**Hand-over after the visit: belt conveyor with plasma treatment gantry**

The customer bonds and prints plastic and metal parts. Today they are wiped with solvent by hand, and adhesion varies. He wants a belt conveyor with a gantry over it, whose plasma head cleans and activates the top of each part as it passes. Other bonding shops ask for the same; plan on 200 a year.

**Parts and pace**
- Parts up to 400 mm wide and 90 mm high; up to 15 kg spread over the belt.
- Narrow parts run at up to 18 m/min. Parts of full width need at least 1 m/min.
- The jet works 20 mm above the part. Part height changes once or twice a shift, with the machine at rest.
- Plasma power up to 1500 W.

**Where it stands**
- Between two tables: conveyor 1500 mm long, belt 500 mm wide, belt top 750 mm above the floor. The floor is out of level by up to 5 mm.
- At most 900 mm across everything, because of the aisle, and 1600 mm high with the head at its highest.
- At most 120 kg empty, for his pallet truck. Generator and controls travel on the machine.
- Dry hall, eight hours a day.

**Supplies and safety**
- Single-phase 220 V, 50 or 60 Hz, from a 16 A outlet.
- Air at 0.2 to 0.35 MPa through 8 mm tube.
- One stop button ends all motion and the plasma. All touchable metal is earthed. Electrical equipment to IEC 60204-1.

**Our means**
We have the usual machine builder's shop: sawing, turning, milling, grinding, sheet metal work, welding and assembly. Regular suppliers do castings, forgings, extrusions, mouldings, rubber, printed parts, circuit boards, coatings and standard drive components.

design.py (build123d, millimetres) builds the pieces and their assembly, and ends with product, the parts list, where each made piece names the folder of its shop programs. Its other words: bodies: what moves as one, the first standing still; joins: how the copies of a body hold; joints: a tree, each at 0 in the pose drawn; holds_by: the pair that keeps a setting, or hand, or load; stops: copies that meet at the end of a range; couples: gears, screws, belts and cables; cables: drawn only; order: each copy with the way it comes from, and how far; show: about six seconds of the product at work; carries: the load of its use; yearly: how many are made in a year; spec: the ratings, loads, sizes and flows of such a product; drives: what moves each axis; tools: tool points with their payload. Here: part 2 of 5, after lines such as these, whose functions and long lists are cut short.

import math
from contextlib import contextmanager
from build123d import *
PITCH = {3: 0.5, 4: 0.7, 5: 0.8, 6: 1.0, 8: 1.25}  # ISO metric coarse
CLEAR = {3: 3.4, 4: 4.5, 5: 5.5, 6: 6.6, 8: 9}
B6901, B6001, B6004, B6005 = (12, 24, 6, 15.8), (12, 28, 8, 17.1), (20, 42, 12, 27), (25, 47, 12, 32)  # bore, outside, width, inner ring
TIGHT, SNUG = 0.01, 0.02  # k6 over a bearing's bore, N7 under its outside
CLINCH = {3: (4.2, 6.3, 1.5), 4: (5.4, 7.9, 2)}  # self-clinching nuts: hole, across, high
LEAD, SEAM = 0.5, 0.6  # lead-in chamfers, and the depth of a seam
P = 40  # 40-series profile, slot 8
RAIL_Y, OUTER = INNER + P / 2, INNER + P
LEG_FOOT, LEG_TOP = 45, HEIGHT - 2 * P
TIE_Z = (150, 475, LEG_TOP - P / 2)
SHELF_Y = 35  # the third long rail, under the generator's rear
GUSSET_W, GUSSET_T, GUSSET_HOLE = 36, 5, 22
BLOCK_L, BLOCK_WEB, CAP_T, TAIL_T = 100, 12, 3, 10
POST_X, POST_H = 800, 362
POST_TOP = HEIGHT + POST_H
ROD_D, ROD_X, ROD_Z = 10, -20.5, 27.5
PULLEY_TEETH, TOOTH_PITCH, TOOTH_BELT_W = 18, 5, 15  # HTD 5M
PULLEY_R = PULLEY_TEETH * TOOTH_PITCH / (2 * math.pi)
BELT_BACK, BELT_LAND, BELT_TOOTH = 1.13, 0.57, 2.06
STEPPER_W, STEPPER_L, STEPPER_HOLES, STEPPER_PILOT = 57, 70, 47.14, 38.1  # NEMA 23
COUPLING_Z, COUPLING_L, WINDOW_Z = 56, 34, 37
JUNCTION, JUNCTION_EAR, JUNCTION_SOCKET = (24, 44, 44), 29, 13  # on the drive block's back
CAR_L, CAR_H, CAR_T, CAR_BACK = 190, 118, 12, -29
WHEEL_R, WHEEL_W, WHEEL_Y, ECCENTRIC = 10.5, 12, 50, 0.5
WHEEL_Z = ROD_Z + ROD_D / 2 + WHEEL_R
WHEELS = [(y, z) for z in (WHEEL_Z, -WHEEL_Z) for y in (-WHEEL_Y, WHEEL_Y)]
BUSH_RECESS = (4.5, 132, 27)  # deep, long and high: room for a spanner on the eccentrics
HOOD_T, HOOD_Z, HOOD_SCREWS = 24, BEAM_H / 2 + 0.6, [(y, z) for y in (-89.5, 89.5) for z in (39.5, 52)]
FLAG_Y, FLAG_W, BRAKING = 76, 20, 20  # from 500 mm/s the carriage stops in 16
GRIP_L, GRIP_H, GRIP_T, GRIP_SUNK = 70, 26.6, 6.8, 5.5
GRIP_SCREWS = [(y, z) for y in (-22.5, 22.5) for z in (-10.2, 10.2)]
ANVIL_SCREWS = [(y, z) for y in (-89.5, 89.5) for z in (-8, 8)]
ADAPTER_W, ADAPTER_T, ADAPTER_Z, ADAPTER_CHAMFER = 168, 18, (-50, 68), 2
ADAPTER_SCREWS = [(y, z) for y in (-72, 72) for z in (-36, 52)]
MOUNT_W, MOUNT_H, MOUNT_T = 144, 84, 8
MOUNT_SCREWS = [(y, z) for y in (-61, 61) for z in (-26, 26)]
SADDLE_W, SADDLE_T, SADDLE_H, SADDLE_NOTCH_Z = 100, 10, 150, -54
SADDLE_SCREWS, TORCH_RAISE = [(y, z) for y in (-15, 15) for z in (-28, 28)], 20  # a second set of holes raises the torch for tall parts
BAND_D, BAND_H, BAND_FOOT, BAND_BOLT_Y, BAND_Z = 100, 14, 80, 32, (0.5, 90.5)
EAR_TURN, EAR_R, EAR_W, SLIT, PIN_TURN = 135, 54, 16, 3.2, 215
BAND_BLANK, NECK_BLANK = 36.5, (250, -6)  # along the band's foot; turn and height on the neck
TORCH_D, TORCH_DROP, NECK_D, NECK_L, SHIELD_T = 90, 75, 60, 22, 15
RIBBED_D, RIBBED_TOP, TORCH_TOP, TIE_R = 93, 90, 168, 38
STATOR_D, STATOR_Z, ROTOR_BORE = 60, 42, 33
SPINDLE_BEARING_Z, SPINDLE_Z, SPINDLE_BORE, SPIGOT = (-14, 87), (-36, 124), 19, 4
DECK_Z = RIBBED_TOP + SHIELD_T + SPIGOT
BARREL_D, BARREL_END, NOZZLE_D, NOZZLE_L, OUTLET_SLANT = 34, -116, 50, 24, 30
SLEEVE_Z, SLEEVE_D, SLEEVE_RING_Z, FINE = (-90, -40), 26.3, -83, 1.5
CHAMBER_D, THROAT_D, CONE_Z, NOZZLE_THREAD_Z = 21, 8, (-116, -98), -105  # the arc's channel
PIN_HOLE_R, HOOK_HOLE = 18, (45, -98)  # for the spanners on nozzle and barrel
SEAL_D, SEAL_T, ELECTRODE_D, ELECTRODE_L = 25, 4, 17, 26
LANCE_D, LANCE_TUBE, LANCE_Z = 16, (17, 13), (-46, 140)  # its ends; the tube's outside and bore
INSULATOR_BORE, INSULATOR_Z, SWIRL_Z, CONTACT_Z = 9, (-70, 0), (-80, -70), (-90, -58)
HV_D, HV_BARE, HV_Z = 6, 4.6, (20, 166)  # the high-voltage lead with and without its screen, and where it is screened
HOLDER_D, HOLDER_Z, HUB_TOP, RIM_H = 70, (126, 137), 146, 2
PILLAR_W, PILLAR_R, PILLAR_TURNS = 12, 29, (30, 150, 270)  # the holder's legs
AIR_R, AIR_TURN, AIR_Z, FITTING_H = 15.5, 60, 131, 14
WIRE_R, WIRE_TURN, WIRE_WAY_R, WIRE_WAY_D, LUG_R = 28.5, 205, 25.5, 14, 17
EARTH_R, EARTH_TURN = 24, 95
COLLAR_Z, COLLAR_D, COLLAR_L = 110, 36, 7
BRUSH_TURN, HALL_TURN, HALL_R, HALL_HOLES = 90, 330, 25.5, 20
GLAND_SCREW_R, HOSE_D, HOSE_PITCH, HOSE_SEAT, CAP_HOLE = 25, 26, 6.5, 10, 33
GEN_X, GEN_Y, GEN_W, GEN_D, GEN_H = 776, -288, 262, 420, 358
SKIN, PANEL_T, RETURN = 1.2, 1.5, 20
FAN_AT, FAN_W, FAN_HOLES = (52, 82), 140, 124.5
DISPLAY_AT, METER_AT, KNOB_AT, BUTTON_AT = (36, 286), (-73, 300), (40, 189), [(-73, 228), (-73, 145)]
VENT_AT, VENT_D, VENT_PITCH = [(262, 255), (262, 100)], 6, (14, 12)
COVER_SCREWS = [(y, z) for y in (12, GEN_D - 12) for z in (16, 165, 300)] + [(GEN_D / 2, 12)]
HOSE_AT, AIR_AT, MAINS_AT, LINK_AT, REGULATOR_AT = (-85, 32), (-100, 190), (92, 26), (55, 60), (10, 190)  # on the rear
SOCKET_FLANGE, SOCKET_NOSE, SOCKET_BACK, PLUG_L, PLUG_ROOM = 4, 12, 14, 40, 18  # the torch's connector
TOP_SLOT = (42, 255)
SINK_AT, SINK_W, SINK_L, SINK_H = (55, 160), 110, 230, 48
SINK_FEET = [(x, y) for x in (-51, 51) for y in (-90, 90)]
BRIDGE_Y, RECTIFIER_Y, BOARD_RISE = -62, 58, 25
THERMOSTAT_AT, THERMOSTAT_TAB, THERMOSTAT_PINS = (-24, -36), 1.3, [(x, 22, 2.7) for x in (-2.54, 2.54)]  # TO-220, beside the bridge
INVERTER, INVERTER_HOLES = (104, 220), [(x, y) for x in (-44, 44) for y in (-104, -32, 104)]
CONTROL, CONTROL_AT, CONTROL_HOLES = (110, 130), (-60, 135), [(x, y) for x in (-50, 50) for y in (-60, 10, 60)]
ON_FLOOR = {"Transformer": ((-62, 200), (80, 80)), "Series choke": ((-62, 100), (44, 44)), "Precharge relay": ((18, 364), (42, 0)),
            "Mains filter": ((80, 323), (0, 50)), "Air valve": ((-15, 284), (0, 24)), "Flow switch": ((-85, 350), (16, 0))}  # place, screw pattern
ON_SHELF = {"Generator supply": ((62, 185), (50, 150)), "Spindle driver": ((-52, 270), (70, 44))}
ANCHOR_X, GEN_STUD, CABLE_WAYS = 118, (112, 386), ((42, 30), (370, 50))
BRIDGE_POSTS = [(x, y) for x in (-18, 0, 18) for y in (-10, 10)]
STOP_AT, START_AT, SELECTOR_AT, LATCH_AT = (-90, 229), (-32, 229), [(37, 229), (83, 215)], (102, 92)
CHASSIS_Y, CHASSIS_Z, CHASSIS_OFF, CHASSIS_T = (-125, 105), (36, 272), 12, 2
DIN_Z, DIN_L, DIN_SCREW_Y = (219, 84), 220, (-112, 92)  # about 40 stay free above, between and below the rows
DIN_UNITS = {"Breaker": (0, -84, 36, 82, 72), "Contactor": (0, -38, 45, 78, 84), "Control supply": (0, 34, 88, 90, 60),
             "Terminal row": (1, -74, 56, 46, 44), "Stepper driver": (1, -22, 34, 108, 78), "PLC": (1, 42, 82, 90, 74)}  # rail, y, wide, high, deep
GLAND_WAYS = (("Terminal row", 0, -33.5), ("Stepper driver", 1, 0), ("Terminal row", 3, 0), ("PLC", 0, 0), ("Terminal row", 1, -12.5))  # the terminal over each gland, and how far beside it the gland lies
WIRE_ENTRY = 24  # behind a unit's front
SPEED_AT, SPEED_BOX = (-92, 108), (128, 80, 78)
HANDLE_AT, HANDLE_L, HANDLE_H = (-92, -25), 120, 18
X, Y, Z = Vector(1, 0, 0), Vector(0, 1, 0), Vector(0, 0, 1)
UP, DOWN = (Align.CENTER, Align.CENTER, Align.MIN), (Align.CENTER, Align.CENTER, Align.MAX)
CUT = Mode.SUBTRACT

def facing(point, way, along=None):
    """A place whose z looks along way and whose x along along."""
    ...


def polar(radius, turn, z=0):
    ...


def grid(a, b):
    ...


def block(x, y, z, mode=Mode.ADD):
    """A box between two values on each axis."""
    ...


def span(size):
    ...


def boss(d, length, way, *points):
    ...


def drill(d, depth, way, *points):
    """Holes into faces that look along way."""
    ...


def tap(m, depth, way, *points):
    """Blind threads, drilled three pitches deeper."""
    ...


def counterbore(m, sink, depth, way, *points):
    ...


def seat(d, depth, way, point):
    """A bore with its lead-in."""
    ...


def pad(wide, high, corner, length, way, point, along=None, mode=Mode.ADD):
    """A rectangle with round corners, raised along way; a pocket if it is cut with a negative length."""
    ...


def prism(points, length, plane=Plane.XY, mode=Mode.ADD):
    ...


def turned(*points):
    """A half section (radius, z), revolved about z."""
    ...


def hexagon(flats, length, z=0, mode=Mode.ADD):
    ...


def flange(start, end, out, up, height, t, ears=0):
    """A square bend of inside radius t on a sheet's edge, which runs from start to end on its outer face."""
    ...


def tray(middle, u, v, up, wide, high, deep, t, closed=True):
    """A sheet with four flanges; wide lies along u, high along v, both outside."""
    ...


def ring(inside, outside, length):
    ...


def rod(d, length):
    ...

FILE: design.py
def make_coupling():
    with BuildPart() as coupling:
        turned((5, 0), (12.5, 0), (12.5, 12), (11.5, 12), (11.5, 22), (12.5, 22), (12.5, COUPLING_L), (4, COUPLING_L), (4, 17), (5, 17))
        drill(4, 12.5, X, (12.5, 0, 7), (12.5, 0, COUPLING_L - 7))
    return coupling.part


def make_stepper():
    """Its flange lies on z = 0, the body above; the encoder's plug box looks toward -y."""
    with BuildPart() as motor:
        pad(STEPPER_W, STEPPER_W, 4, STEPPER_L, Z, (0, 0, 0))
        for x, y in grid(STEPPER_W, STEPPER_W):
            pad(20, 20, 5, STEPPER_L, Z, (x, y, 5), X, CUT)
        block(span(30), (-STEPPER_W / 2 - 11, 0), (STEPPER_L - 20, STEPPER_L - 1))
        boss(STEPPER_PILOT, 1.6, -Z, (0, 0, 0))
        drill(8.1, 21.6, -Z, (0, 0, -1.6))
        drill(5.1, 5, -Z, *[(x, y, 0) for x, y in grid(STEPPER_HOLES, STEPPER_HOLES)])
    return motor.part


def make_stepper_shaft():
    with BuildPart() as shaft:
        with Locations((0, 0, -21)):
            add(rod(8, 41))
        block((3.5, 5), span(8), (-21, -6), CUT)
    return shaft.part


def make_junction_box():
    """Its back lies on x = 0; keyed sockets for the motor and the supply cable on top, and for the sensors at the side."""
    deep, wide, high = JUNCTION
    with BuildPart() as box:
        pad(wide, high, 3, deep, X, (0, 0, 0))
        pad(12, 2 * JUNCTION_EAR + 10, 3, 2, X, (0, 0, 0))
        boss(14, 14, Z, *[(deep / 2, y, high / 2) for y in span(2 * JUNCTION_SOCKET)])
        boss(10, 8, Y, (deep / 2, wide / 2, 0))
        drill(CLEAR[4], 2, -X, *[(0, 0, z) for z in span(2 * JUNCTION_EAR)])
    return box.part


def make_limit_sensor():
    """Inductive block; it senses toward -x."""
    with BuildPart() as sensor:
        pad(22, 18, 2, 16, Z, (6, 0, 0), X)
        counterbore(3, 4, 16, Z, (0, -5, 16), (0, 5, 16))
    return sensor.part


# ================================================================ carriage: each plate has its back on x = 0
def make_carriage_plate():
    """The upper rollers are fixed and keep it square; the lower ones sit on eccentrics."""
    deep, long, high = BUSH_RECESS
    with BuildPart() as plate:
        pad(CAR_L, CAR_H, 2, CAR_T, -X, (0, 0, 0))
        pad(long, 2 * high, 6, -deep, X, (0, 0, -CAR_H / 2), mode=CUT)
        drill(6, CAR_T, X, *[(0, y, z) for y, z in WHEELS[:2] + ADAPTER_SCREWS])
        drill(9, CAR_T, X, *[(0, y + ECCENTRIC, z) for y, z in WHEELS[2:]])
        drill(CLEAR[4], CAR_T, X, *[(0, y, s * z) for y, z in HOOD_SCREWS for s in (-1, 1)], *[(0, y, z) for y, z in ANVIL_SCREWS])
    return plate.part


SPACER_T = ROD_X - WHEEL_W / 2 - CAR_BACK
BUSH_T = SPACER_T + BUSH_RECESS[0]


def make_eccentric_bush():
    with BuildPart() as bush:
        turned((0, -6), (4, -6), (4.48, -5.5), (4.48, 0), (8, 0), (8, 1), (0, 1))
        hexagon(13, BUSH_T - 1, 1)
        drill(6.1, BUSH_T + 6, Z, (-ECCENTRIC, 0, BUSH_T))
    return bush.part


def make_wheel_inner():
    with BuildPart() as inner:
        with Locations((0, 0, -WHEEL_W / 2)):
            add(ring(6, 11, WHEEL_W))
    return inner.part


def make_wheel_outer():
    with BuildPart() as wheel:
        with BuildSketch(Plane.XZ):
            Polygon((5.55, -5.5), (12, -5.5), (12, 5.5), (5.55, 5.5), align=None)
            with Locations((WHEEL_R + 5.1, 0)):
                Circle(5.1, mode=CUT)
        revolve(axis=Axis.Z)
    return wheel.part


def make_wheel_hood():
    """Its face toward the carriage plate lies on x = 0; its ends, which reach down behind the rod, meet the buffers."""
    with BuildPart() as hood:
        block((0, HOOD_T), span(CAR_L), (HOOD_Z, CAR_H / 2))
        block((0, ROD_X + ROD_D / 2 + 1 - CAR_BACK), span(CAR_L), (HOOD_Z, ROD_Z + ROD_D / 2 + 0.8), CUT)
        for y in span(2 * WHEEL_Y):
            pad(27, 40, 8.5, HOOD_T - 3, X, (0, y, WHEEL_Z - 6.5), Y, CUT)
        pad(56, 40, 8.5, HOOD_T - 3, X, (0, 0, WHEEL_Z - 9), Y, CUT)
        tap(4, 10, -X, *[(0, y, z) for y, z in HOOD_SCREWS])
        tap(3, 6, Z, *[(HOOD_T / 2, s * FLAG_Y + y, CAR_H / 2) for s in (-1, 1) for y in (-5, 5)])
    return hood.part


def make_sensor_flag():
    """It lies on the hood, z = 0, and hangs down behind it."""
    t = 1.5
    with BuildPart() as flag:
        block((-7, HOOD_T / 2), span(FLAG_W), (0, t))
        flange((HOOD_T / 2, -FLAG_W / 2, t), (HOOD_T / 2, FLAG_W / 2, t), X, -Z, 24, t)
        drill(CLEAR[3], t, -Z, (0, -5, 0), (0, 5, 0))
    return flag.part


GRIP_FACE = BELT_LAND - PULLEY_R


def make_belt_anvil():
    """With the grip it is closed on the belt's ends outside the beam, and laid into the open channel; the carriage is screwed to its ends."""
    with BuildPart() as anvil:
        pad(CAR_L, GRIP_H, 2, GRIP_FACE - CAR_BACK, X, (0, 0, 0))
        block((-PULLEY_R - BELT_BACK - CAR_BACK, 20), span(CAR_L), span(TOOTH_BELT_W + 0.2), CUT)
        block((0, GRIP_SUNK), span(GRIP_L), span(GRIP_H), CUT)
        drill(CLEAR[3], 20, -X, *[(0, y, z) for y, z in GRIP_SCREWS])
        tap(4, 10, -X, *[(0, y, z) for y, z in ANVIL_SCREWS])
    return anvil.part


def make_belt_grip():
    """Its grooves take seven teeth of each end of the belt."""
    with BuildPart() as grip:
        pad(GRIP_L + 2, GRIP_H, 0, GRIP_T, X, (0, 0, 0))
        for k in range(GRIP_L // TOOTH_PITCH):
            y = (k + 0.5) * TOOTH_PITCH - GRIP_L / 2
            block((0, BELT_TOOTH + 0.2), (y - 1.7, y + 1.7), span(GRIP_H), CUT)
        drill(3, GRIP_T, X, *[(GRIP_T, y, z) for y, z in GRIP_SCREWS])
    return grip.part


def make_adapter():
    with BuildPart() as adapter:
        pad(ADAPTER_W, ADAPTER_Z[1] - ADAPTER_Z[0], 4, ADAPTER_T, -X, (0, 0, sum(ADAPTER_Z) / 2))
        chamfer(adapter.edges().group_by(Axis.X)[0], ADAPTER_CHAMFER)
        for y, _ in WHEELS[2:]:  # a spanner reaches the eccentrics' nuts from below
            pad(30, 36, 8, -10, X, (0, y, ADAPTER_Z[0]), mode=CUT)
        counterbore(6, 8, ADAPTER_T, -X, *[(-ADAPTER_T, y, z) for y, z in ADAPTER_SCREWS])
        drill(6, ADAPTER_T, X, *[(0, y, z) for y, z in MOUNT_SCREWS])
    return adapter.part


def make_mount_plate():
    with BuildPart() as plate:
        pad(MOUNT_W, MOUNT_H, 4, MOUNT_T, -X, (0, 0, 0))
        drill(CLEAR[6], MOUNT_T, X, *[(0, y, z) for y, z in MOUNT_SCREWS])
        counterbore(5, 5.2, MOUNT_T, X, *[(0, y, z) for y, z in SADDLE_SCREWS])
    return plate.part


BAND_BOLTS = [(y, z + BAND_H / 2 - TORCH_DROP) for y in span(2 * BAND_BOLT_Y) for z in BAND_Z]


def make_clamp_plate():
    with BuildPart() as plate:
        pad(SADDLE_W, SADDLE_H + 4, 4, SADDLE_T, -X, (0, 0, -2))
        for y in span(SADDLE_W):
            pad(SADDLE_W - BAND_FOOT, 22, 6.5, SADDLE_T, -X, (0, y, SADDLE_NOTCH_Z), mode=CUT)
        drill(5, SADDLE_T, X, *[(0, y, z - drop) for y, z in SADDLE_SCREWS for drop in (0, TORCH_RAISE)])
        counterbore(5, 5.5, SADDLE_T, X, *[(0, y, z) for y, z in BAND_BOLTS])
    return plate.part


EAR = polar(EAR_R, EAR_TURN, BAND_H / 2)
PINCH = polar(1, EAR_TURN + 90)


def make_clamp_band():
    with BuildPart() as band:
        with BuildSketch() as outline:
            Circle(BAND_D / 2)
            with Locations((BAND_D / 4 + 0.5, 0)):
                Rectangle(BAND_D / 2 + 1, BAND_FOOT)
            with Locations(Location(polar(EAR_R - 4, EAR_TURN), EAR_TURN)):
                Rectangle(18, EAR_W)
            fillet([v for v in outline.vertices() if abs(Vector(v).length - BAND_D / 2) < 0.01 and v.X > 1], 6)
            fillet([v for v in outline.vertices() if abs(Vector(v).length - BAND_D / 2) < 0.01 and v.X < -20 and v.Y > 20], 1.6)
            Circle(TORCH_D / 2 + 0.02, mode=CUT)
            with Locations(Location(polar(EAR_R, EAR_TURN), EAR_TURN)):
                Rectangle(24, SLIT, mode=CUT)
        extrude(amount=BAND_H)
        drill(CLEAR[4], EAR_W / 2, PINCH, EAR + PINCH * (EAR_W / 2))
        drill(4, EAR_W, PINCH, EAR + PINCH * (EAR_W / 2))
        drill(CLEAR[4], 6, polar(1, PIN_TURN), polar(BAND_D / 2, PIN_TURN, BAND_H / 2))
        tap(5, 10, X, *[(BAND_D / 2 + 1, y, BAND_H / 2) for y in span(2 * BAND_BOLT_Y)])
        tap(3, 7, -Y, (BAND_BLANK, -BAND_FOOT / 2, BAND_H / 2))
    return band.part


# ================================================================ torch: its pieces share one origin, on the axis
TIES = [polar(TIE_R, turn) for turn in (0, 90, 180, 270)]
LOW_BORE, HIGH_BORE = STATOR_D - 3, STATOR_D + 6


def housing_section():
    with BuildSketch() as section:
        Circle(RIBBED_D / 2)
        with Locations(*[Location(polar(RIBBED_D / 2, turn), turn) for turn in [45 + 90 * q + 12 * k for q in range(4) for k in range(-2, 3)]]):
            RectangleRounded(8, 4.5, 1, mode=CUT)
        Circle(LOW_BORE / 2 - 1, mode=CUT)
    return section.sketch


def make_torch_housing():
    with BuildPart() as housing:
        with Locations((0, 0, SHIELD_T)):
            add(extrude(housing_section(), amount=RIBBED_TOP - SHIELD_T, mode=Mode.PRIVATE))
        seat(LOW_BORE, RIBBED_TOP, -Z, (0, 0, SHIELD_T))
        drill(STATOR_D + 0.05, RIBBED_TOP - STATOR_Z, Z, (0, 0, RIBBED_TOP))
        seat(HIGH_BORE, 20, Z, (0, 0, RIBBED_TOP))
        tap(4, 18, Z, *[p + Z * RIBBED_TOP for p in TIES])
        tap(4, 12, -Z, *[p + Z * SHIELD_T for p in TIES])
    return housing.part


def make_lower_shield():
    r, spigot, bore, floor, top = TORCH_D / 2, LOW_BORE / 2 - 0.02, (B6005[1] - SNUG) / 2, SPINDLE_BEARING_Z[0], SHIELD_T + SPIGOT
    with BuildPart() as shield:
        turned((BARREL_D / 2 + 0.5, -NECK_L), (NECK_D / 2 - 2, -NECK_L), (NECK_D / 2, 2 - NECK_L), (NECK_D / 2, 0), (r - LEAD, 0), (r, LEAD), (r, SHIELD_T), (spigot, SHIELD_T),
               (spigot, top - LEAD), (spigot - LEAD, top), (bore + 1, top), (bore + 1, 1), (bore, 0), (bore, floor), (bore - 3, floor), (bore - 3, floor - 2), (BARREL_D / 2 + 0.5, floor - 2))
        counterbore(4, 5, SHIELD_T, -Z, *TIES)
        tap(4, 7, polar(1, PIN_TURN), polar(r, PIN_TURN, BAND_Z[0] + BAND_H / 2))
        tap(3, 4, polar(1, NECK_BLANK[0]), polar(NECK_D / 2, *NECK_BLANK))
    return shield.part


BRUSH_SCREWS = [(Rot(0, 0, BRUSH_TURN) * Pos(28, y, DECK_Z)).position for y in (-8, 8)]
HALL_SCREWS = [(Rot(0, 0, HALL_TURN) * Pos(HALL_R + 2, y, DECK_Z)).position for y in span(HALL_HOLES)]
SPRING_Z = SPINDLE_BEARING_Z[1] + B6005[2]


def make_upper_shield():
    """The rim round its deck centres the lance holder."""
    pilot, rim = HOLDER_D / 2 + 0.02, DECK_Z + RIM_H
    r, spigot, bore, low, top = TORCH_D / 2, HIGH_BORE / 2 - 0.02, B6005[1] / 2 + 0.01, RIBBED_TOP - SPIGOT, RIBBED_TOP + SHIELD_T
    with BuildPart() as shield:
        turned((bore + LEAD, low), (spigot - LEAD, low), (spigot, low + LEAD), (spigot, RIBBED_TOP), (r, RIBBED_TOP), (r, top), (r - 3.03, top), (r - 3.03, rim - LEAD), (r - 3.5, rim),
               (pilot, rim), (pilot, DECK_Z), (14, DECK_Z), (14, SPRING_Z + 3), (bore - 4, SPRING_Z + 3), (bore - 4, SPRING_Z + 1.5), (bore, SPRING_Z + 1.5), (bore, low + LEAD))
        drill(CLEAR[4], 30, Z, *[p + Z * rim for p in TIES])
        drill(6.5, 30, Z, polar(WIRE_R, WIRE_TURN, DECK_Z))  # the motor's leads
        tap(4, 10, Z, *[polar(PILLAR_R, turn, DECK_Z) for turn in PILLAR_TURNS])
        tap(3, 7, Z, *BRUSH_SCREWS, *HALL_SCREWS)
        tap(4, 7, polar(1, PIN_TURN), polar(r, PIN_TURN, BAND_Z[1] + BAND_H / 2))
    return shield.part


GLAND_SCREWS = [polar(GLAND_SCREW_R, turn) for turn in (45, 165, 285)]


def make_torch_cap():
    r, low = TORCH_D / 2, RIBBED_TOP + SHIELD_T
    with BuildPart() as cap:
        turned((r - 2.5, low), (r, low), (r, TORCH_TOP - 1.5), (r - 1.5, TORCH_TOP), (CAP_HOLE / 2, TORCH_TOP), (CAP_HOLE / 2, TORCH_TOP - 3),
               (20, TORCH_TOP - 3), (20, TORCH_TOP - 8), (r - 3, TORCH_TOP - 8), (r - 3, low + LEAD))  # the recess gives the leads room to bend
        counterbore(4, 4, 8, Z, *[p + Z * TORCH_TOP for p in TIES])
        drill(3, 8, Z, *[p + Z * TORCH_TOP for p in GLAND_SCREWS])
    return cap.part


def make_hose_socket():
    """Its barb snaps into the conduit's first groove."""
    spigot, bore, barb = CAP_HOLE / 2 - 0.05, HOSE_D / 2 + 0.05, HOSE_SEAT + 0.72 * HOSE_PITCH
    with BuildPart() as socket:
        turned((14.5, -3), (spigot - LEAD, -3), (spigot, LEAD - 3), (spigot, 0), (31, 0), (31, 2.5), (30.5, 3), (18, 3), (18, 10), (17, 11), (15.5, 23), (bore + LEAD, 23), (bore, 22),
               (bore, barb + 1.4), (bore - 0.8, barb + 0.4), (bore - 0.8, barb - 0.4), (bore, barb - 0.4), (bore, HOSE_SEAT - 0.5), (14.5, HOSE_SEAT - 2))
        drill(CLEAR[3], 3, -Z, *GLAND_SCREWS)
    return socket.part


FRAMELESS_MOTOR_OD = 60  # stator's outer diameter
FRAMELESS_MOTOR_STACK = 10  # length of the lamination stack
FRAMELESS_MOTOR_LEN = 19.0  # stator's length over both end windings
FRAMELESS_MOTOR_GAP_D = 43  # stator's inner diameter
FRAMELESS_MOTOR_GAP = 0.6  # air gap between rotor and stator
FRAMELESS_MOTOR_BORE = 33  # rotor's bore
FRAMELESS_MOTOR_RIM = 1.8  # bare rim on the stack's end faces, outside the windings
FRAMELESS_MOTOR_SLOTS = 18  # stator slots
FRAMELESS_MOTOR_POLES = 20  # rotor poles
FRAMELESS_MOTOR_HALL = 3  # Hall sensors, hung from a board over the upper windings down to the rotor's magnets; 0 if none
FRAMELESS_MOTOR_BOARD = 2.5  # height that the sensor board adds at +z
FRAMELESS_MOTOR_WIRE = 1.6  # phase lead's outer diameter


def make_frameless_motor_stack():
    with BuildPart() as stack:
        with Locations((0, 0, FRAMELESS_MOTOR_STACK / 2)):
            Cylinder(FRAMELESS_MOTOR_OD / 2, FRAMELESS_MOTOR_STACK)
            Cylinder(FRAMELESS_MOTOR_GAP_D / 2, FRAMELESS_MOTOR_STACK, mode=Mode.SUBTRACT)
        with Locations((0, 0, FRAMELESS_MOTOR_STACK / 2)):
            with PolarLocations(FRAMELESS_MOTOR_GAP_D / 2, FRAMELESS_MOTOR_SLOTS):
                Box(2.4, 1.2, FRAMELESS_MOTOR_STACK, mode=Mode.SUBTRACT)  # slot mouths between the teeth
    return stack.part


def make_frameless_motor_windings():
    tall = (FRAMELESS_MOTOR_LEN - FRAMELESS_MOTOR_STACK) / 2
    outer, inner = FRAMELESS_MOTOR_OD / 2 - FRAMELESS_MOTOR_RIM, FRAMELESS_MOTOR_GAP_D / 2 + 1.3
    with BuildPart() as windings:
        for z in (-tall / 2, FRAMELESS_MOTOR_STACK + tall / 2):
            with Locations((0, 0, z)):
                Cylinder(outer, tall)
                Cylinder(inner, tall, mode=Mode.SUBTRACT)
        ends = windings.edges().filter_by(GeomType.CIRCLE).group_by(Axis.Z)
        chamfer(ends[0] + ends[-1], tall * 0.3)
        for z in (-tall, FRAMELESS_MOTOR_STACK + tall):
            with Locations((0, 0, z)):
                with PolarLocations((outer + inner) / 2, FRAMELESS_MOTOR_SLOTS):
                    Box(outer - inner + 2, 0.5 + FRAMELESS_MOTOR_OD / 150, tall * 1.5, mode=Mode.SUBTRACT)  # between the coils
    return windings.part


def make_frameless_motor_rotor():
    outer = FRAMELESS_MOTOR_GAP_D / 2 - FRAMELESS_MOTOR_GAP
    with BuildPart() as rotor:
        with Locations((0, 0, FRAMELESS_MOTOR_STACK / 2)):
            Cylinder(outer, FRAMELESS_MOTOR_STACK + 4)  # the magnets stand 2 mm out at each end
            Cylinder(FRAMELESS_MOTOR_BORE / 2, FRAMELESS_MOTOR_STACK + 4, mode=Mode.SUBTRACT)
            with PolarLocations(outer, FRAMELESS_MOTOR_POLES):
                Box((outer - FRAMELESS_MOTOR_BORE / 2) * 1.1, 0.5, FRAMELESS_MOTOR_STACK + 4, mode=Mode.SUBTRACT)  # between the magnets
    return rotor.part


def make_frameless_motor_leads():
    top = (FRAMELESS_MOTOR_LEN + FRAMELESS_MOTOR_STACK) / 2
    mid = (FRAMELESS_MOTOR_OD / 2 - FRAMELESS_MOTOR_RIM + FRAMELESS_MOTOR_GAP_D / 2 + 1.3) / 2
    with BuildPart() as leads:
        for k in (-1, 0, 1):
            with Locations(Location((0, 0, 0), (0, 0, 180 + (k + 0.5) * 360 / FRAMELESS_MOTOR_SLOTS)) * Location((mid, 0, top + 7.5))):
                Cylinder(FRAMELESS_MOTOR_WIRE / 2, 15)
        if FRAMELESS_MOTOR_HALL:
            with BuildPart(mode=Mode.ADD):
                with Locations((0, 0, top + 0.6)):
                    Cylinder(mid + 2, 1.2)
                    Cylinder(FRAMELESS_MOTOR_GAP_D / 2 + 0.4, 1.2, mode=Mode.SUBTRACT)
                    Box(FRAMELESS_MOTOR_OD, FRAMELESS_MOTOR_OD, 9, align=(Align.MAX, Align.CENTER, Align.CENTER), mode=Mode.SUBTRACT)
                for k in (-1, 0, 1):  # the sensors reach down beside the magnets' ends, 120 electrical degrees apart
                    with Locations(Location((0, 0, 0), (0, 0, k * 240 / FRAMELESS_MOTOR_POLES)) * Location((FRAMELESS_MOTOR_GAP_D / 2 + 0.65, 0, FRAMELESS_MOTOR_STACK + 0.2))):
                        Box(1, 2.8, top + 0.8 - FRAMELESS_MOTOR_STACK, align=(Align.CENTER, Align.CENTER, Align.MIN))
                for k in (-2, -1, 0, 1, 2):
                    with Locations((mid, k * 1.4, top + FRAMELESS_MOTOR_BOARD / 2)):
                        Box(1.2, 1.2, FRAMELESS_MOTOR_BOARD)  # pads of the five thin sensor leads
    return leads.part

def make_spindle():
    (low, top), r, seat_r = SPINDLE_Z, (B6005[0] + TIGHT) / 2, ROTOR_BORE / 2 - 0.02
    lower, upper, rotor = SPINDLE_BEARING_Z[0] + B6005[2], SPINDLE_BEARING_Z[1], STATOR_Z - 2
    with BuildPart() as spindle:
        turned((SPINDLE_BORE / 2, low), (11, low), (12, low + 1), (12, low + 12), (10.9, low + 12), (10.9, low + 15), (r - LEAD, low + 15), (r, low + 15.5), (r, lower), (15.5, lower),
               (15.5, rotor - 4), (18.5, rotor - 4), (18.5, rotor), (seat_r, rotor), (seat_r, rotor + 15), (15.5, rotor + 16), (15.5, upper), (r, upper), (r, SPRING_Z + 1),
               (12.48, SPRING_Z + 1.1), (12.48, top - LEAD), (12, top), (SPINDLE_BORE / 2, top))
    return spindle.part


def make_wave_spring():
    return ring(40, 46.5, 1.5)


def make_barrel():
    r, top = BARREL_D / 2, SPINDLE_BEARING_Z[0]
    ribs = [p for k in range(9) for z in [-29 - 7 * k] for p in ((r, z), (r - 1.8, z), (r - 1.8, z - 3), (r, z - 3))]
    with BuildPart() as barrel:
        turned((13, top), (15.5, top), (15.5, top - 3), (r, top - 3), *ribs, (r, -93), (r + 1, -94), (r + 1, BARREL_END + LEAD), (r + LEAD, BARREL_END),
               (14, BARREL_END), (14, BARREL_END + 13), (14 - FINE / 2, BARREL_END + 13), (14 - FINE / 2, SLEEVE_Z[1] - SEAL_T), (SEAL_D / 2 + 0.3, SLEEVE_Z[1] - SEAL_T),
               (SEAL_D / 2, SLEEVE_Z[1] - SEAL_T + LEAD), (SEAL_D / 2, SLEEVE_Z[1]), (12, SLEEVE_Z[1]), (12, top - 8), (12.53, top - 8), (12.53, top - LEAD))
        drill(SLEEVE_D + 2.4, 2, Z, (0, 0, SLEEVE_RING_Z + 1))  # for the O-ring that holds the sleeve
        drill(3, 2.5, polar(1, HOOK_HOLE[0]), polar(r + 1, *HOOK_HOLE))
    return barrel.part


OUTLET = polar(1, 0) * math.sin(math.radians(OUTLET_SLANT)) - Z * math.cos(math.radians(OUTLET_SLANT))
OUTLET_AT = Vector(13, 0, BARREL_END - NOZZLE_L)


def make_nozzle():
    """Its channel narrows into the slanted outlet, so that the swirl stretches the arc to the mouth."""
    top, end, throat = SLEEVE_Z[0], BARREL_END - NOZZLE_L, THROAT_D / 2
    with BuildPart() as nozzle:
        turned((0, end), (NOZZLE_D / 2 - LEAD, end), (NOZZLE_D / 2, end + LEAD), (NOZZLE_D / 2, end + 2), (19.5, end + 12), (16.5, BARREL_END), (12.9, BARREL_END), (12.9, BARREL_END + 3),
               (14, BARREL_END + 3), (14, NOZZLE_THREAD_Z - 1), (13, NOZZLE_THREAD_Z), (13, top - LEAD), (12.5, top), (CHAMBER_D / 2, top), (CHAMBER_D / 2, CONE_Z[1]), (throat, CONE_Z[0]),
               (throat, CONE_Z[0] - 2), (0, CONE_Z[0] - 2 - throat * math.tan(math.radians(20))))
        drill(4, 28, OUTLET, OUTLET_AT + OUTLET * 2)
        drill(4, 4, -Z, *[(0, y, end) for y in span(2 * PIN_HOLE_R)])
    return nozzle.part


def make_ceramic_sleeve():
    """It has 0.5 of end play, so that the nozzle can't crack it."""
    return ring(CHAMBER_D, SLEEVE_D, SLEEVE_Z[1] - SEAL_T - SLEEVE_Z[0] - 0.5)


def make_rotary_seal():
    """Its lip runs on the lance and keeps the air from rising through the spindle."""
    r, lip = SEAL_D / 2, LANCE_D / 2
    with BuildPart() as seal:
        turned((r, 0), (r, SEAL_T), (lip + 0.8, SEAL_T), (lip, 1.6), (lip, 0.8), (lip + 0.8, 0.8), (lip + 1.6, SEAL_T - 1), (r - 1, SEAL_T - 1), (r - 1, 0))
    return seal.part


def make_lance_holder():
    """A bridge whose legs stand in the upper shield's rim; the lance is pressed in up to its shoulder, and takes the air through a cross drilling."""
    r, (low, top), floor, way = HOLDER_D / 2, HOLDER_Z, LANCE_Z[1] + 0.5, polar(1, AIR_TURN)
    with BuildPart() as holder:
        turned((24, DECK_Z), (r - 0.3, DECK_Z), (r, DECK_Z + 0.3), (r, top), (11, top), (10, top + 1), (10, HUB_TOP), (5, HUB_TOP), (5, floor),
               (LANCE_D / 2, floor), (LANCE_D / 2, low + LEAD), (LANCE_D / 2 + 0.2, low), (24, low))
        with BuildSketch(Plane.XY.offset(DECK_Z)):
            Circle(r + 1)
            with PolarLocations(PILLAR_R, len(PILLAR_TURNS), PILLAR_TURNS[0]):
                Rectangle(20, PILLAR_W, mode=CUT)
        extrude(amount=low - DECK_Z, mode=CUT)
        counterbore(4, 5, top - DECK_Z, Z, *[polar(PILLAR_R, turn, top) for turn in PILLAR_TURNS])
        drill(WIRE_WAY_D, top - low, Z, *[polar(WIRE_WAY_R, turn, top) for turn in (WIRE_TURN, HALL_TURN)])
        drill(4, top - low, Z, polar(EARTH_R, EARTH_TURN, top))
        tap(5, 4.5, Z, polar(AIR_R, AIR_TURN, top))
        drill(4 - PITCH[4], r - 5, way, polar(r, AIR_TURN, AIR_Z))
        drill(4, 7, way, polar(r, AIR_TURN, AIR_Z))  # closed by a plug
    return holder.part


def make_insulator():
    return ring(INSULATOR_BORE, LANCE_TUBE[1] - 0.1, INSULATOR_Z[1] - INSULATOR_Z[0])


def make_lance():
    """An earthed tube, so that no voltage stands across the gap to the spindle; the air and the high-voltage lead go down its bore."""
    (low, top), (r, bore), end = LANCE_Z, (d / 2 for d in LANCE_TUBE), LANCE_D / 2
    with BuildPart() as lance:
        turned((bore, low), (end - 0.6, low), (end, low + 1.5), (end, low + 12), (r, low + 13), (r, HOLDER_Z[0]), (end + 0.02, HOLDER_Z[0]), (end + 0.02, top - 1), (end - 0.3, top), (bore, top))
        drill(4, r, polar(1, AIR_TURN), polar(r, AIR_TURN, AIR_Z))
    return lance.part


def make_high_voltage_lead():
    """Its last length, from the gland down; the screen stops well short of the bare end."""
    low = CONTACT_Z[1]
    with BuildPart() as lead:
        turned((0, low + 8), (HV_BARE / 2, low + 8), (HV_BARE / 2, HV_Z[0]), (HV_D / 2, HV_Z[0]), (HV_D / 2, HV_Z[1]), (0, HV_Z[1]))
        prism([(-0.5, low + 8), (2, low + 1), (2, low - 4), (2.9, low - 4), (2.9, low + 1), (0.5, low + 8)], 1, Plane.XZ.offset(-0.5))
    return lead.part


def make_lance_head():
    """The only bare high-voltage part beside the electrode, which it carries: the lead is soldered into its mouth, and the air leaves by its cross hole."""
    (low, top), r = CONTACT_Z, INSULATOR_BORE / 2 - 0.05
    with BuildPart() as head:
        turned((2, low), (3.2, low), (4, low + 0.8), (4, SWIRL_Z[1]), (r, SWIRL_Z[1]), (r, top - 0.4), (r - 0.4, top), (3, top), (3, top - 4), (2, top - 4))
        drill(2.5, 2 * r, X, (r, 0, sum(SWIRL_Z) / 2))
    return head.part


def make_swirl_ring():
    """Four jets leave its gallery at a tangent."""
    high = SWIRL_Z[1] - SWIRL_Z[0]
    with BuildPart() as swirl:
        turned((4.1, 0), (LANCE_D / 2, 0), (LANCE_D / 2, high), (4.1, high), (4.1, high - 3), (5.8, high - 3), (5.8, 3), (4.1, 3))
        for turn in range(0, 360, 90):
            drill(2, 9, polar(1, turn + 90), polar(4.7, turn, high / 2) + polar(9, turn + 90))
    return swirl.part


def make_electrode():
    """The arc strikes across 2 between its shoulder and the nozzle, and the swirl carries it to the tip."""
    r, shoulder, cone = ELECTRODE_D / 2, -15, 4 - ELECTRODE_L
    with BuildPart() as electrode:
        turned((0, -ELECTRODE_L), (1.5, -ELECTRODE_L), (5.4, cone), (0, cone))
        hexagon(11, shoulder - cone, cone)  # for a box spanner
        turned((0, shoulder), (r, shoulder), (r, -LEAD), (r - LEAD, 0), (0, 0))
        tap(8, 12, Z, (0, 0, 0))
    return electrode.part


def make_push_in_fitting():
    with BuildPart() as fitting:
        turned((1.5, -4), (2.5, -4), (2.5, 0), (4.5, 0), (4.5, 3), (5, 3), (5, FITTING_H - 2), (4, FITTING_H - 2), (4, FITTING_H - 1), (5, FITTING_H - 1), (5, FITTING_H), (3.05, FITTING_H), (3.05, 3), (1.5, 3))
    return fitting.part


def make_screen_gland():
    """It seals round the high-voltage lead, grips it and earths its screen."""
    with BuildPart() as gland:
        hexagon(13, 4)
        turned((0, -5), (5, -5), (5, 5), (6.5, 5), (6.5, 10), (4.5, 13), (0, 13))
        drill(HV_D, 18, Z, (0, 0, 13))
    return gland.part


def make_lead_bush():
    """Its collar bears on z = 0."""
    r, low = WIRE_WAY_D / 2, HOLDER_Z[0] - HOLDER_Z[1]
    with BuildPart() as bush:
        turned((r - 0.7, low), (r - 0.3, low), (r, low + LEAD), (r, 0), (r + 1, 0), (r + 1, 1), (r - 0.2, 1), (r - 0.7, 0.5))
    return bush.part


def make_ring_lug(m):
    with BuildPart() as lug:
        add(ring(m + 0.4, m + 7, 1))
        block((m / 2 + 1, 20), span(6), (0, 1))
        boss(5, 4, Z, (LUG_R, 0, 1))
    return lug.part


MAGNET_TURNS = (0, 120, 240)


def make_magnet_collar():
    with BuildPart() as pocket:
        turned((0, -3.7), (4.05 / 2, -2.5), (4.05 / 2, 1), (0, 1))
    with BuildPart() as collar:
        add(ring(25, COLLAR_D, COLLAR_L))
        with Locations(*[facing(polar(COLLAR_D / 2, turn, COLLAR_L / 2), polar(1, turn)) for turn in MAGNET_TURNS]):
            add(pocket.part, mode=CUT)
        drill(3, 6, polar(1, 60), polar(COLLAR_D / 2, 60, COLLAR_L / 2))
    return collar.part


def make_magnet():
    with BuildPart() as magnet:
        Cylinder(2, 2, align=UP)
    return magnet.part


BRUSH_Z = COLLAR_Z + COLLAR_L + 3.5 - DECK_Z


def make_brush_holder():
    """With its spring; about the spindle's axis."""
    with BuildPart() as holder:
        block((23, 32), span(23), (0, 2))
        block((23, 33), span(8), (0, BRUSH_Z))
        block((14, 35), span(7), (BRUSH_Z - 3, BRUSH_Z + 3))
        block((14, 23), span(4), (BRUSH_Z - 2, BRUSH_Z + 2), CUT)
        drill(CLEAR[3], 2, -Z, (28, -8, 0), (28, 8, 0))
    return holder.part


def make_brush():
    with BuildPart() as brush:
        block((12.48, 23), span(4), (BRUSH_Z - 2, BRUSH_Z + 2))
    return brush.part


def bare_board(size, holes):
    with BuildPart() as board:
        pad(*size, 1, 1.6, Z, (0, 0, 0), X)
        drill(3.2, 1.6, -Z, *[(x, y, 0) for x, y in holes])
    return board.part


SPEED_BOARD, SPEED_HOLES = (13, 28), [(2, y) for y in span(HALL_HOLES)]


def make_speed_board():
    return bare_board(SPEED_BOARD, SPEED_HOLES)


def corrugated(path):
    """Conduit along a path."""
    count = round(path.length / HOSE_PITCH)
    stations = [((k + part) / count, r) for k in range(count) for part, r in ((0, HOSE_D / 2), (0.45, HOSE_D / 2), (0.72, HOSE_D / 2 - 1.8))] + [(1, HOSE_D / 2)]
    across, outside, inside = X if abs((path % 0).X) < 0.9 else Y, [], []
    for k, (s, r) in enumerate(stations):
        way = path % s
        across = (across - way * across.dot(way)).normalized()
        plane = Plane(origin=path @ s, x_dir=across, z_dir=way)
        outside.append(Edge.make_circle(r, plane))
        if k % 3 == 0:
            inside.append(Edge.make_circle(HOSE_D / 2 - 3, plane))
    walls = [Face.make_surface_from_curves(a, b) for rings in (outside, inside) for a, b in zip(rings, rings[1:])]
    return Solid(Shell(walls + [Face(Wire([outside[k]]), [Wire([inside[k]])]) for k in (0, -1)])).fix()


# The conduit is one flexible length. From the torch's socket to the tie on the top bar 550 of it are free, and bend at 88 or more over all of the sweep and the height;
STUB_L, LOOP_TOP, LOOP_TOP_WAY = 73, Vector(62, -78, 347), Vector(0.76, -0.65, 0)
HOSE_Z, HOSE_Y, HOSE_START, CLIP_Z, TIE_Y = POST_TOP + CAP_T + HOSE_D / 2, OUTER + 36, -40, 1022, 12
LOOP_SIDE, LOOP_SIDE_WAY = Vector(POST_X - 26, -160, HOSE_Z + 56), Vector(0.4, 0, -0.92)
POST_TIE_Z, HOSE_ON_POST = 815, (P / 2 - 2, P / 2 + HOSE_D / 2 + 0.3)
HOSE_END = Vector(GEN_X + HOSE_AT[0], GEN_Y + GEN_D + SOCKET_FLANGE + PLUG_L + 6, TIE_Z[0] + P / 2 + HOSE_AT[1])
HOSE_DOWN = [(812, 318, 494), (794, 318, 354), (734, 290, 236)]


def hose_path():
    """Out of the loop, along the top bar, down behind the far post and into the generator's plug."""
    bend, (x, y) = HOSE_Y - OUTER, (POST_X + HOSE_ON_POST[0], RAIL_Y + HOSE_ON_POST[1])
    with BuildLine() as path:
        Spline(LOOP_SIDE, (POST_X, HOSE_START, HOSE_Z), tangents=(LOOP_SIDE_WAY, Y), tangent_scalars=(1.1, 1.1))
        Line((POST_X, HOSE_START, HOSE_Z), (POST_X, HOSE_Y - bend, HOSE_Z))
        TangentArc((POST_X, HOSE_Y - bend, HOSE_Z), (POST_X, HOSE_Y, HOSE_Z - bend), tangent=Y)
        Line((POST_X, HOSE_Y, HOSE_Z - bend), (POST_X, HOSE_Y, CLIP_Z - 14))
        Spline((POST_X, HOSE_Y, CLIP_Z - 14), (x, y, POST_TIE_Z + 20), tangents=(-Z, -Z))
        Line((x, y, POST_TIE_Z + 20), (x, y, LEG_TOP))
        Spline((x, y, LEG_TOP), *HOSE_DOWN, HOSE_END + Y * 22, tangents=(-Z, -Y))
        Line(HOSE_END + Y * 22, HOSE_END)
    return path.wire()


def stub_path():
    """From the socket to the top of the loop, on the torch."""
    seat, bend = Z * (TORCH_TOP + HOSE_SEAT), Z * (TORCH_TOP + HOSE_SEAT + STUB_L)
    with BuildLine() as path:
        Line(seat, bend)
        Spline(bend, LOOP_TOP, tangents=(Z, LOOP_TOP_WAY), tangent_scalars=(1.15, 1.15))
    return path.wire()


def make_hose_run():
    return corrugated(hose_path())


def make_hose_stub():
    return corrugated(stub_path())


def make_hose_clip():
    """Its back lies on the post, y = 0."""
    reach = HOSE_Y - OUTER
    with BuildPart() as clip:
        pad(36, reach + 18, 5, 20, Z, (0, (reach + 18) / 2, -10), X)
        block(span(26), (0, GUSSET_T), (-30, -10))
        drill(HOSE_D + 0.4, 20, Z, (0, reach, 10))
        drill(CLEAR[6], GUSSET_T, -Y, (0, 0, -21))
    return clip.part


def make_hose_tie(hose):
    """Round a profile on z, and round the hose that lies on its +y face with its middle at hose."""
    hose, corners = Vector(hose), [Vector(s * (P / 2 - 2), P / 2 - 2) for s in (1, -1)]
    if hose.X > P / 4:
        corners[0] -= Y * (P - 4)
    with BuildPart() as tie:
        for grow, mode in ((1.3, Mode.ADD), (0, CUT)):
            with BuildSketch() as loop:
                RectangleRounded(P + 2 * grow, P + 2 * grow, 2 + grow)
                with Locations(hose):
                    Circle(HOSE_D / 2 + grow)
                for s, corner in zip((-1, 1), corners):
                    reach = hose - corner
                    turn = math.degrees(math.atan2(reach.Y, reach.X) + s * math.acos((2 - HOSE_D / 2) / reach.length))
                    Polygon(*[(0, 0), corner + polar(2 + grow, turn), hose + polar(HOSE_D / 2 + grow, turn), hose][::-s], align=None)
            extrude(loop.sketch, amount=2.4, both=True, mode=mode)
        pad(7, 7, 0, 5.5, Y, hose + Y * (HOSE_D / 2 + 0.5), X)
    return tie.part


# ================================================================ generator
PANEL_W, PANEL_Z = GEN_W - 2 * SKIN, (PANEL_T, GEN_H - SKIN)
FAN_SCREWS = [(FAN_AT[0] + x, FAN_AT[1] + z) for x, z in grid(FAN_HOLES, FAN_HOLES)]
DISPLAY_CUT, METER_CUT = (90, 52), (32, 32)
ANCHOR_Y = SHELF_Y - GEN_Y
REGULATOR_SCREWS = [(REGULATOR_AT[0] + x, REGULATOR_AT[1]) for x in (-12, 12)]


def unit_screws(units):
    return [(x + u, y + v) for (x, y), pattern in units.values() for u, v in grid(*pattern)]


FLOOR_SCREWS = unit_screws(ON_FLOOR) + [(SINK_AT[0] + x, SINK_AT[1] + y) for x, y in SINK_FEET]


def end_panel(up):
    """Its face lies on y = 0; the cover's screws go into nuts in its side flanges."""
    tray((0, 0, sum(PANEL_Z) / 2), X, Z, up, PANEL_W, PANEL_Z[1] - PANEL_Z[0], RETURN, PANEL_T, False)
    for s in (-1, 1):
        drill(CLINCH[3][0], PANEL_T, X * s, *[(s * PANEL_W / 2, up.Y * y, z) for y, z in COVER_SCREWS[:3]])


def make_generator_front():
    with BuildPart() as front:
        end_panel(Y)
        with BuildSketch(Plane.XZ):
            for r in (40, 51, 62):  # the fan's grille
                gap = math.degrees(6.5 / r)
                for turn in (45, 135, 225, 315):
                    SlotArc(Edge.make_three_point_arc(*[Vector(FAN_AT) + polar(r, turn + a) for a in (gap, 45, 90 - gap)]), 5)
            for at, size in ((DISPLAY_AT, DISPLAY_CUT), (METER_AT, METER_CUT)):
                with Locations(at):
                    Rectangle(size[0] + 0.5, size[1] + 0.5)
        extrude(amount=-PANEL_T, mode=CUT)
        for d, places in ((CLEAR[4], FAN_SCREWS), (19.3, BUTTON_AT), (10.3, [KNOB_AT])):
            drill(d, PANEL_T, -Y, *[(x, 0, z) for x, z in places])
    return front.part


def make_generator_rear():
    with BuildPart() as rear:
        end_panel(-Y)
        for d, places in ((32.4, [HOSE_AT]), (16.3, [MAINS_AT, LINK_AT, AIR_AT]), (CLEAR[4], REGULATOR_SCREWS)):
            drill(d, PANEL_T, Y, *[(x, 0, z) for x, z in places])
    return rear.part


def make_generator_base():
    edge = PANEL_W / 2 - 2 * PANEL_T
    with BuildPart() as base:
        block(span(2 * edge), (0, GEN_D), (0, PANEL_T))
        for s in (-1, 1):
            for y in (RETURN + 2, GEN_D - RETURN - 2):  # bend reliefs
                block((s * (edge - 1), s * edge), (y - 1.5, y + 1.5), (0, PANEL_T), CUT)
            flange((s * edge, RETURN + 3.5, 0), (s * edge, GEN_D - RETURN - 3.5, 0), X * s, Z, RETURN, PANEL_T)
            drill(CLINCH[3][0], PANEL_T, X * s, (s * PANEL_W / 2, *COVER_SCREWS[-1]))
        drill(CLEAR[4], PANEL_T, -Z, *[(x, y, 0) for x, y in FLOOR_SCREWS])
        drill(CLEAR[6], PANEL_T, -Z, *[(x, ANCHOR_Y, 0) for x in span(2 * ANCHOR_X)])
    return base.part


def make_generator_shelf():
    """Its top lies on z = 0.."""
    edge = PANEL_W / 2 - PANEL_T - 2 * SKIN
    with BuildPart() as shelf:
        block(span(2 * edge), (5, GEN_D - 5), (-SKIN, 0))
        for s in (-1, 1):
            flange((s * edge, 5, 0), (s * edge, GEN_D - 5, 0), X * s, -Z, 16, SKIN)
        drill(CLEAR[4], SKIN, Z, *[(x, y, 0) for x, y in unit_screws(ON_SHELF)])
        drill(4.2, SKIN, Z, *[(CONTROL_AT[0] + x, CONTROL_AT[1] + y, 0) for x, y in CONTROL_HOLES])
        drill(10, SKIN, Z, *[(x, ANCHOR_Y, 0) for x in span(2 * ANCHOR_X)])  # for the key
        for y, wide in CABLE_WAYS:
            pad(200, wide, 8, -SKIN, Z, (0, y, 0), X, CUT)
    return shelf.part


def make_generator_cover():
    """Top and vented side, with a lip over the other side."""
    edge = GEN_W / 2 - 2 * SKIN
    with BuildPart() as cover:
        block(span(2 * edge), (0, GEN_D), (GEN_H - SKIN, GEN_H))
        flange((-edge, 0, GEN_H), (-edge, GEN_D, GEN_H), -X, -Z, GEN_H, SKIN)
        flange((edge, 0, GEN_H), (edge, GEN_D, GEN_H), X, -Z, RETURN, SKIN)
        vents = [(-GEN_W / 2, y + (i - 3.5 + row % 2 / 2) * VENT_PITCH[0], z + (row - 3) * VENT_PITCH[1]) for y, z in VENT_AT for row in range(7) for i in range(8 - row % 2)]
        drill(VENT_D, SKIN, -X, *vents)
        pad(6, 44, 2.9, -SKIN, Z, (*TOP_SLOT, GEN_H), X, CUT)
        drill(CLEAR[3], SKIN, -X, *[(-GEN_W / 2, y, z) for y, z in COVER_SCREWS])
    return cover.part


def make_generator_side():
    with BuildPart() as side:
        block((0, SKIN), (0, GEN_D), (0, GEN_H - RETURN - 0.5))
        drill(CLEAR[3], SKIN, -X, *[(0, y, z) for y, z in COVER_SCREWS])
    return side.part


def sink_section():
    """The outer walls are its feet."""
    with BuildSketch() as section:
        with Locations((0, SINK_H / 2)):
            Rectangle(SINK_W, SINK_H)
        with Locations((0, (SINK_H - 9) / 2)), GridLocations(16.3, 0, 6, 1):
            Rectangle(12.5, SINK_H - 9, mode=CUT)
    return section.sketch


POWER_SCREWS = [(-40, BRIDGE_Y), (40, BRIDGE_Y), (8, RECTIFIER_Y)]
BRIDGE_LINKS = [(x, BRIDGE_Y + y) for x, y in BRIDGE_POSTS]
RECTIFIER_LINKS, LINK_HOLE = [(POWER_SCREWS[2][0] + x, RECTIFIER_Y + y) for x, y in grid(18, 18)], 2.3


def make_heat_sink():
    """Along z, which runs toward the fan; y is up."""
    with BuildPart() as sink:
        extrude(sink_section(), amount=SINK_L / 2, both=True, dir=Z)
        tap(4, 10, -Y, *[(x, 0, -y) for x, y in SINK_FEET])
        drill(3, 9, Y, *[(x, SINK_H, -y) for x, y in INVERTER_HOLES + [THERMOSTAT_AT]])
        drill(4, 9, Y, *[(x, SINK_H, -y) for x, y in POWER_SCREWS])
    return sink.part


def make_igbt_bridge():
    with BuildPart() as module:
        pad(94, 34, 4, 4, Z, (0, 0, 0), X)
        block(span(66), span(32), (4, 16))
        boss(3, 3, Z, *[(x, y, 16) for x, y in BRIDGE_POSTS])
        drill(CLEAR[4], 4, -Z, (-40, 0, 0), (40, 0, 0))
    return module.part


def make_rectifier():
    with BuildPart() as bridge:
        pad(29, 29, 3, 8, Z, (0, 0, 0), X)
        for x, y in grid(18, 18):
            block((x - 3, x + 3), (y - 0.4, y + 0.4), (8, 18))
        counterbore(4, 4, 8, Z, (0, 0, 8))
    return bridge.part


def make_thermostat():
    """About the hole in its tab; the pins point along y."""
    with BuildPart() as switch:
        block(span(10.2), (-2.8, 16), (0, THERMOSTAT_TAB))
        block(span(10.2), (3.8, 16), (0, 4.5))
        for x, y, z in THERMOSTAT_PINS:
            pad(0.8, 0.5, 0, -7, Y, (x, y, z), X)
        drill(3.6, THERMOSTAT_TAB, -Z, (0, 0, 0))
    return switch.part


def make_inverter_board():
    with BuildPart() as board:
        add(bare_board(INVERTER, INVERTER_HOLES))
        drill(LINK_HOLE, 1.6, -Z, *[(x, y, 0) for x, y in BRIDGE_LINKS + RECTIFIER_LINKS])
    return board.part


def make_control_board():
    return bare_board(CONTROL, CONTROL_HOLES)


def unit_feet(name):
    """The tapped holes under a bought unit."""
    drill(4, 8, -Z, *[(x, y, 0) for x, y in grid(*{**ON_FLOOR, **ON_SHELF}[name][1])])


def make_transformer():
    with BuildPart() as pot:
        pad(104, 104, 8, 112, Z, (0, 0, 0), X)
        for k in range(4):  # the high-voltage bushing's sheds
            boss(24, 3, Z, (0, 30, 115 + 6 * k))
        boss(14, 26, Z, (0, 30, 112))
        boss(8, 8, Z, (-20, -36, 112), (20, -36, 112), (36, 36, 112), (36, 10, 112))  # the primary, the secondary's earthed end, and the sense winding
        unit_feet("Transformer")
    return pot.part


def make_series_choke():
    with BuildPart() as pot:
        pad(64, 64, 8, 60, Z, (0, 0, 0), X)
        boss(8, 8, Z, (-20, 0, 60), (20, 0, 60))
        unit_feet("Series choke")
    return pot.part


def make_mains_filter():
    with BuildPart() as can:
        pad(50, 70, 4, 36, Z, (0, 0, 0), X)
        for x, y in grid(24, 78):
            block((x - 3, x + 3), (y - 4, y + 4), (24, 24.8))
        unit_feet("Mains filter")
    return can.part


def make_precharge_relay():
    with BuildPart() as relay:
        pad(52, 20, 4, 9, Z, (0, 0, 0), X)
        pad(32, 28, 2, 28, Z, (0, 0, 0), X)
        for x, y in grid(18, 14):
            block((x - 3, x + 3), (y - 0.4, y + 0.4), (28, 36))
        unit_feet("Precharge relay")
    return relay.part


def make_air_valve():
    with BuildPart() as valve:
        block(span(26), span(36), (0, 28))
        pad(22, 28, 3, 34, Z, (0, 0, 28), X)
        for s in (-1, 1):
            boss(14, 14, X * s, (s * 13, 0, 17))
            drill(6.1, 10, X * s, (s * 27, 0, 17))
        unit_feet("Air valve")
    return valve.part


def make_flow_switch():
    with BuildPart() as switch:
        pad(26, 24, 2, 34, Z, (0, 0, 0), X)
        for s in (-1, 1):
            boss(14, 12, Y * s, (0, s * 12, 17))
            drill(6.1, 10, Y * s, (0, s * 24, 17))
        unit_feet("Flow switch")
    return switch.part


def make_generator_supply():
    with BuildPart() as supply:
        block(span(115), span(215), (0, 30))
        block(span(90), (-107.5, -94), (14, 30), CUT)  # terminal ledge
        with Locations((0, 8, 30)), GridLocations(10, 60, 9, 3):
            Box(4, 48, 2, mode=CUT)
        unit_feet("Generator supply")
    return supply.part


def make_spindle_driver():
    with BuildPart() as driver:
        block(span(96), span(62), (0, 28))
        block(span(80), (31, 40), (6, 18))
        with Locations((0, 0, 28)), GridLocations(9, 0, 9, 1):
            Box(4, 62, 10, mode=CUT)
        unit_feet("Spindle driver")
    return driver.part


def make_fan():
    """Its face lies on z = 0."""
    with BuildPart() as fan:
        pad(FAN_W, FAN_W, 6, -25, Z, (0, 0, 0), X)
        drill(FAN_W - 5, 25, Z, (0, 0, 0))
        boss(42, 24, Z, (0, 0, -25))
        with Locations((0, 0, -23.5)):
            Box(FAN_W - 2, 5, 3)
            Box(5, FAN_W - 2, 3)
        with Locations(*[Rot(0, 0, k * 360 / 7) * Pos(41, 0, -11) * Rot(35, 0, 0) for k in range(7)]):
            Box(44, 26, 1.5)
        drill(4, 25, Z, *[(x, y, 0) for x, y in grid(FAN_HOLES, FAN_HOLES)])
    return fan.part


def panel_meter(bezel, cut, screen, deep, rise=0, t=PANEL_T, keys=()):
    """Its bezel bears on z = 0; two barbs catch behind the panel."""
    with BuildPart() as meter:
        pad(*bezel, 3, 5, Z, (0, 0, 0), X)
        block(span(screen[0]), (rise - screen[1] / 2, rise + screen[1] / 2), (3.5, 5), CUT)
        block(span(cut[0]), span(cut[1]), (-deep, 0))
        for x, y in keys:
            pad(7, 4, 1.5, 1, Z, (x, y, 5), X)
        for s in (-1, 1):
            edge = cut[0] / 2
            prism([(s * edge, -t), (s * (edge + 0.7), -t), (s * edge, -t - 6)], 10, Plane.XZ.offset(-5))
            block((s * (edge - 2.2), s * (edge - 1.2)), span(cut[1]), (-14, 0), CUT)
    return meter.part


DISPLAY_SCREEN, METER_SCREEN = (66, 40), (25, 22)


def make_display():
    return panel_meter((100, 62), DISPLAY_CUT, DISPLAY_SCREEN, 30)


def make_pressure_meter():
    return panel_meter((40, 44), METER_CUT, METER_SCREEN, 34, 4, keys=[(x, -14) for x in (-9, 0, 9)])


def make_screen(size):
    with BuildPart() as glass:
        block(span(size[0]), span(size[1]), (3.5, 4.2))
    return glass.part


def make_panel_nut(m, across):
    return ring(m, across, 4)


def panel_control(m, deep, *head):
    """A bush of thread m through the panel at z = 0, the contacts behind it and head in front."""
    turned((0, -deep), (m / 2 - 1, -deep), (m / 2 - 1, -12), (m / 2, -12), (m / 2, 0), *head)


def make_metal_button():
    with BuildPart() as button:
        panel_control(19, 34, (12, 0), (12, 1), (10.5, 2.5), (8, 2.5), (8, 1.5), (7, 1.5), (7, 4), (0, 4.5))
    return button.part


def make_power_knob():
    with BuildPart() as knob:
        panel_control(10, 24, (14, 0), (14, 4), (11, 6), (10, 15), (8, 16), (0, 16))
        with Locations((0, 0, 12)), PolarLocations(11.2, 10):
            Cylinder(1.6, 10, mode=CUT)
    return knob.part


def make_torch_socket():
    """Its flange bears on z = 0; the contacts lie in its keyed nose."""
    with BuildPart() as socket:
        turned((0, -SOCKET_BACK), (15, -SOCKET_BACK), (16, -12), (16, 0), (23, 0), (23, SOCKET_FLANGE), (20, SOCKET_FLANGE), (20, SOCKET_FLANGE + SOCKET_NOSE), (0, SOCKET_FLANGE + SOCKET_NOSE))
        drill(30, 8, Z, (0, 0, SOCKET_FLANGE + SOCKET_NOSE))
    return socket.part


def make_torch_plug():
    with BuildPart() as plug:
        turned((0, SOCKET_NOSE - 7.5), (14.9, SOCKET_NOSE - 7.5), (14.9, SOCKET_NOSE + 0.5), (20, SOCKET_NOSE + 0.5), (20, 0), (24, 0), (24, 20), (20, 22), (20, PLUG_L), (16, PLUG_L),
               (16, PLUG_L - 12), (13, PLUG_L - 12), (13, PLUG_L - PLUG_ROOM), (0, PLUG_L - PLUG_ROOM))
        with Locations((0, 0, 10)), PolarLocations(24.5, 12):
            Cylinder(2, 20, mode=CUT)
    return plug.part


def make_conduit_gland():
    with BuildPart() as gland:
        hexagon(38, 6)
        turned((10, -10), (16, -10), (16, 6), (18, 6), (17, 24), (HOSE_D / 2 + 0.05, 24), (HOSE_D / 2 + 0.05, 6), (10, 6))
        drill(20, 6, Z, (0, 0, 6))
    return gland.part


def make_regulator():
    """Filter regulator; its bracket lies on z = 0, y is up."""
    with BuildPart() as unit:
        block(span(40), span(36), (0, 44))
        boss(30, 40, Y, (0, 18, 24))
        boss(34, 64, -Y, (0, -18, 24))
        boss(38, 16, Z, (0, 0, 44))
        for s in (-1, 1):
            boss(15, 12, X * s, (s * 20, 0, 24))
            drill(7.1 - s, 10, X * s, (s * 32, 0, 24))  # tube 8 in, 6 out
        drill(4, 8, -Z, (-12, 0, 0), (12, 0, 0))
    return unit.part


# ================================================================ control box
SPEED_SCREWS = [(SPEED_AT[0] + x, SPEED_AT[1]) for x in (-40, 40)]
HANDLE_SCREWS = [(HANDLE_AT[0], HANDLE_AT[1] + y) for y in span(HANDLE_L - 14)]
DOOR_HOLES = [STOP_AT, START_AT, *SELECTOR_AT]


def terminal(name, end, k, out=15):
    """The corner that a wire turns at, and its entry: the k-th way in the top or the underside of a unit on the rails."""
    rail, y, wide, high, deep = DIN_UNITS[name]
    entry = Vector(WIRE_ENTRY - CHASSIS_OFF - CHASSIS_T - deep, y + (k - (wide // 9 - 1) / 2) * 9, DIN_Z[rail] + end * high / 2)
    return [entry + Z * end * out, entry]


BOX_GLANDS = [tuple(terminal(name, -1, k)[1] + Y * aside)[:2] for name, k, aside in GLAND_WAYS]
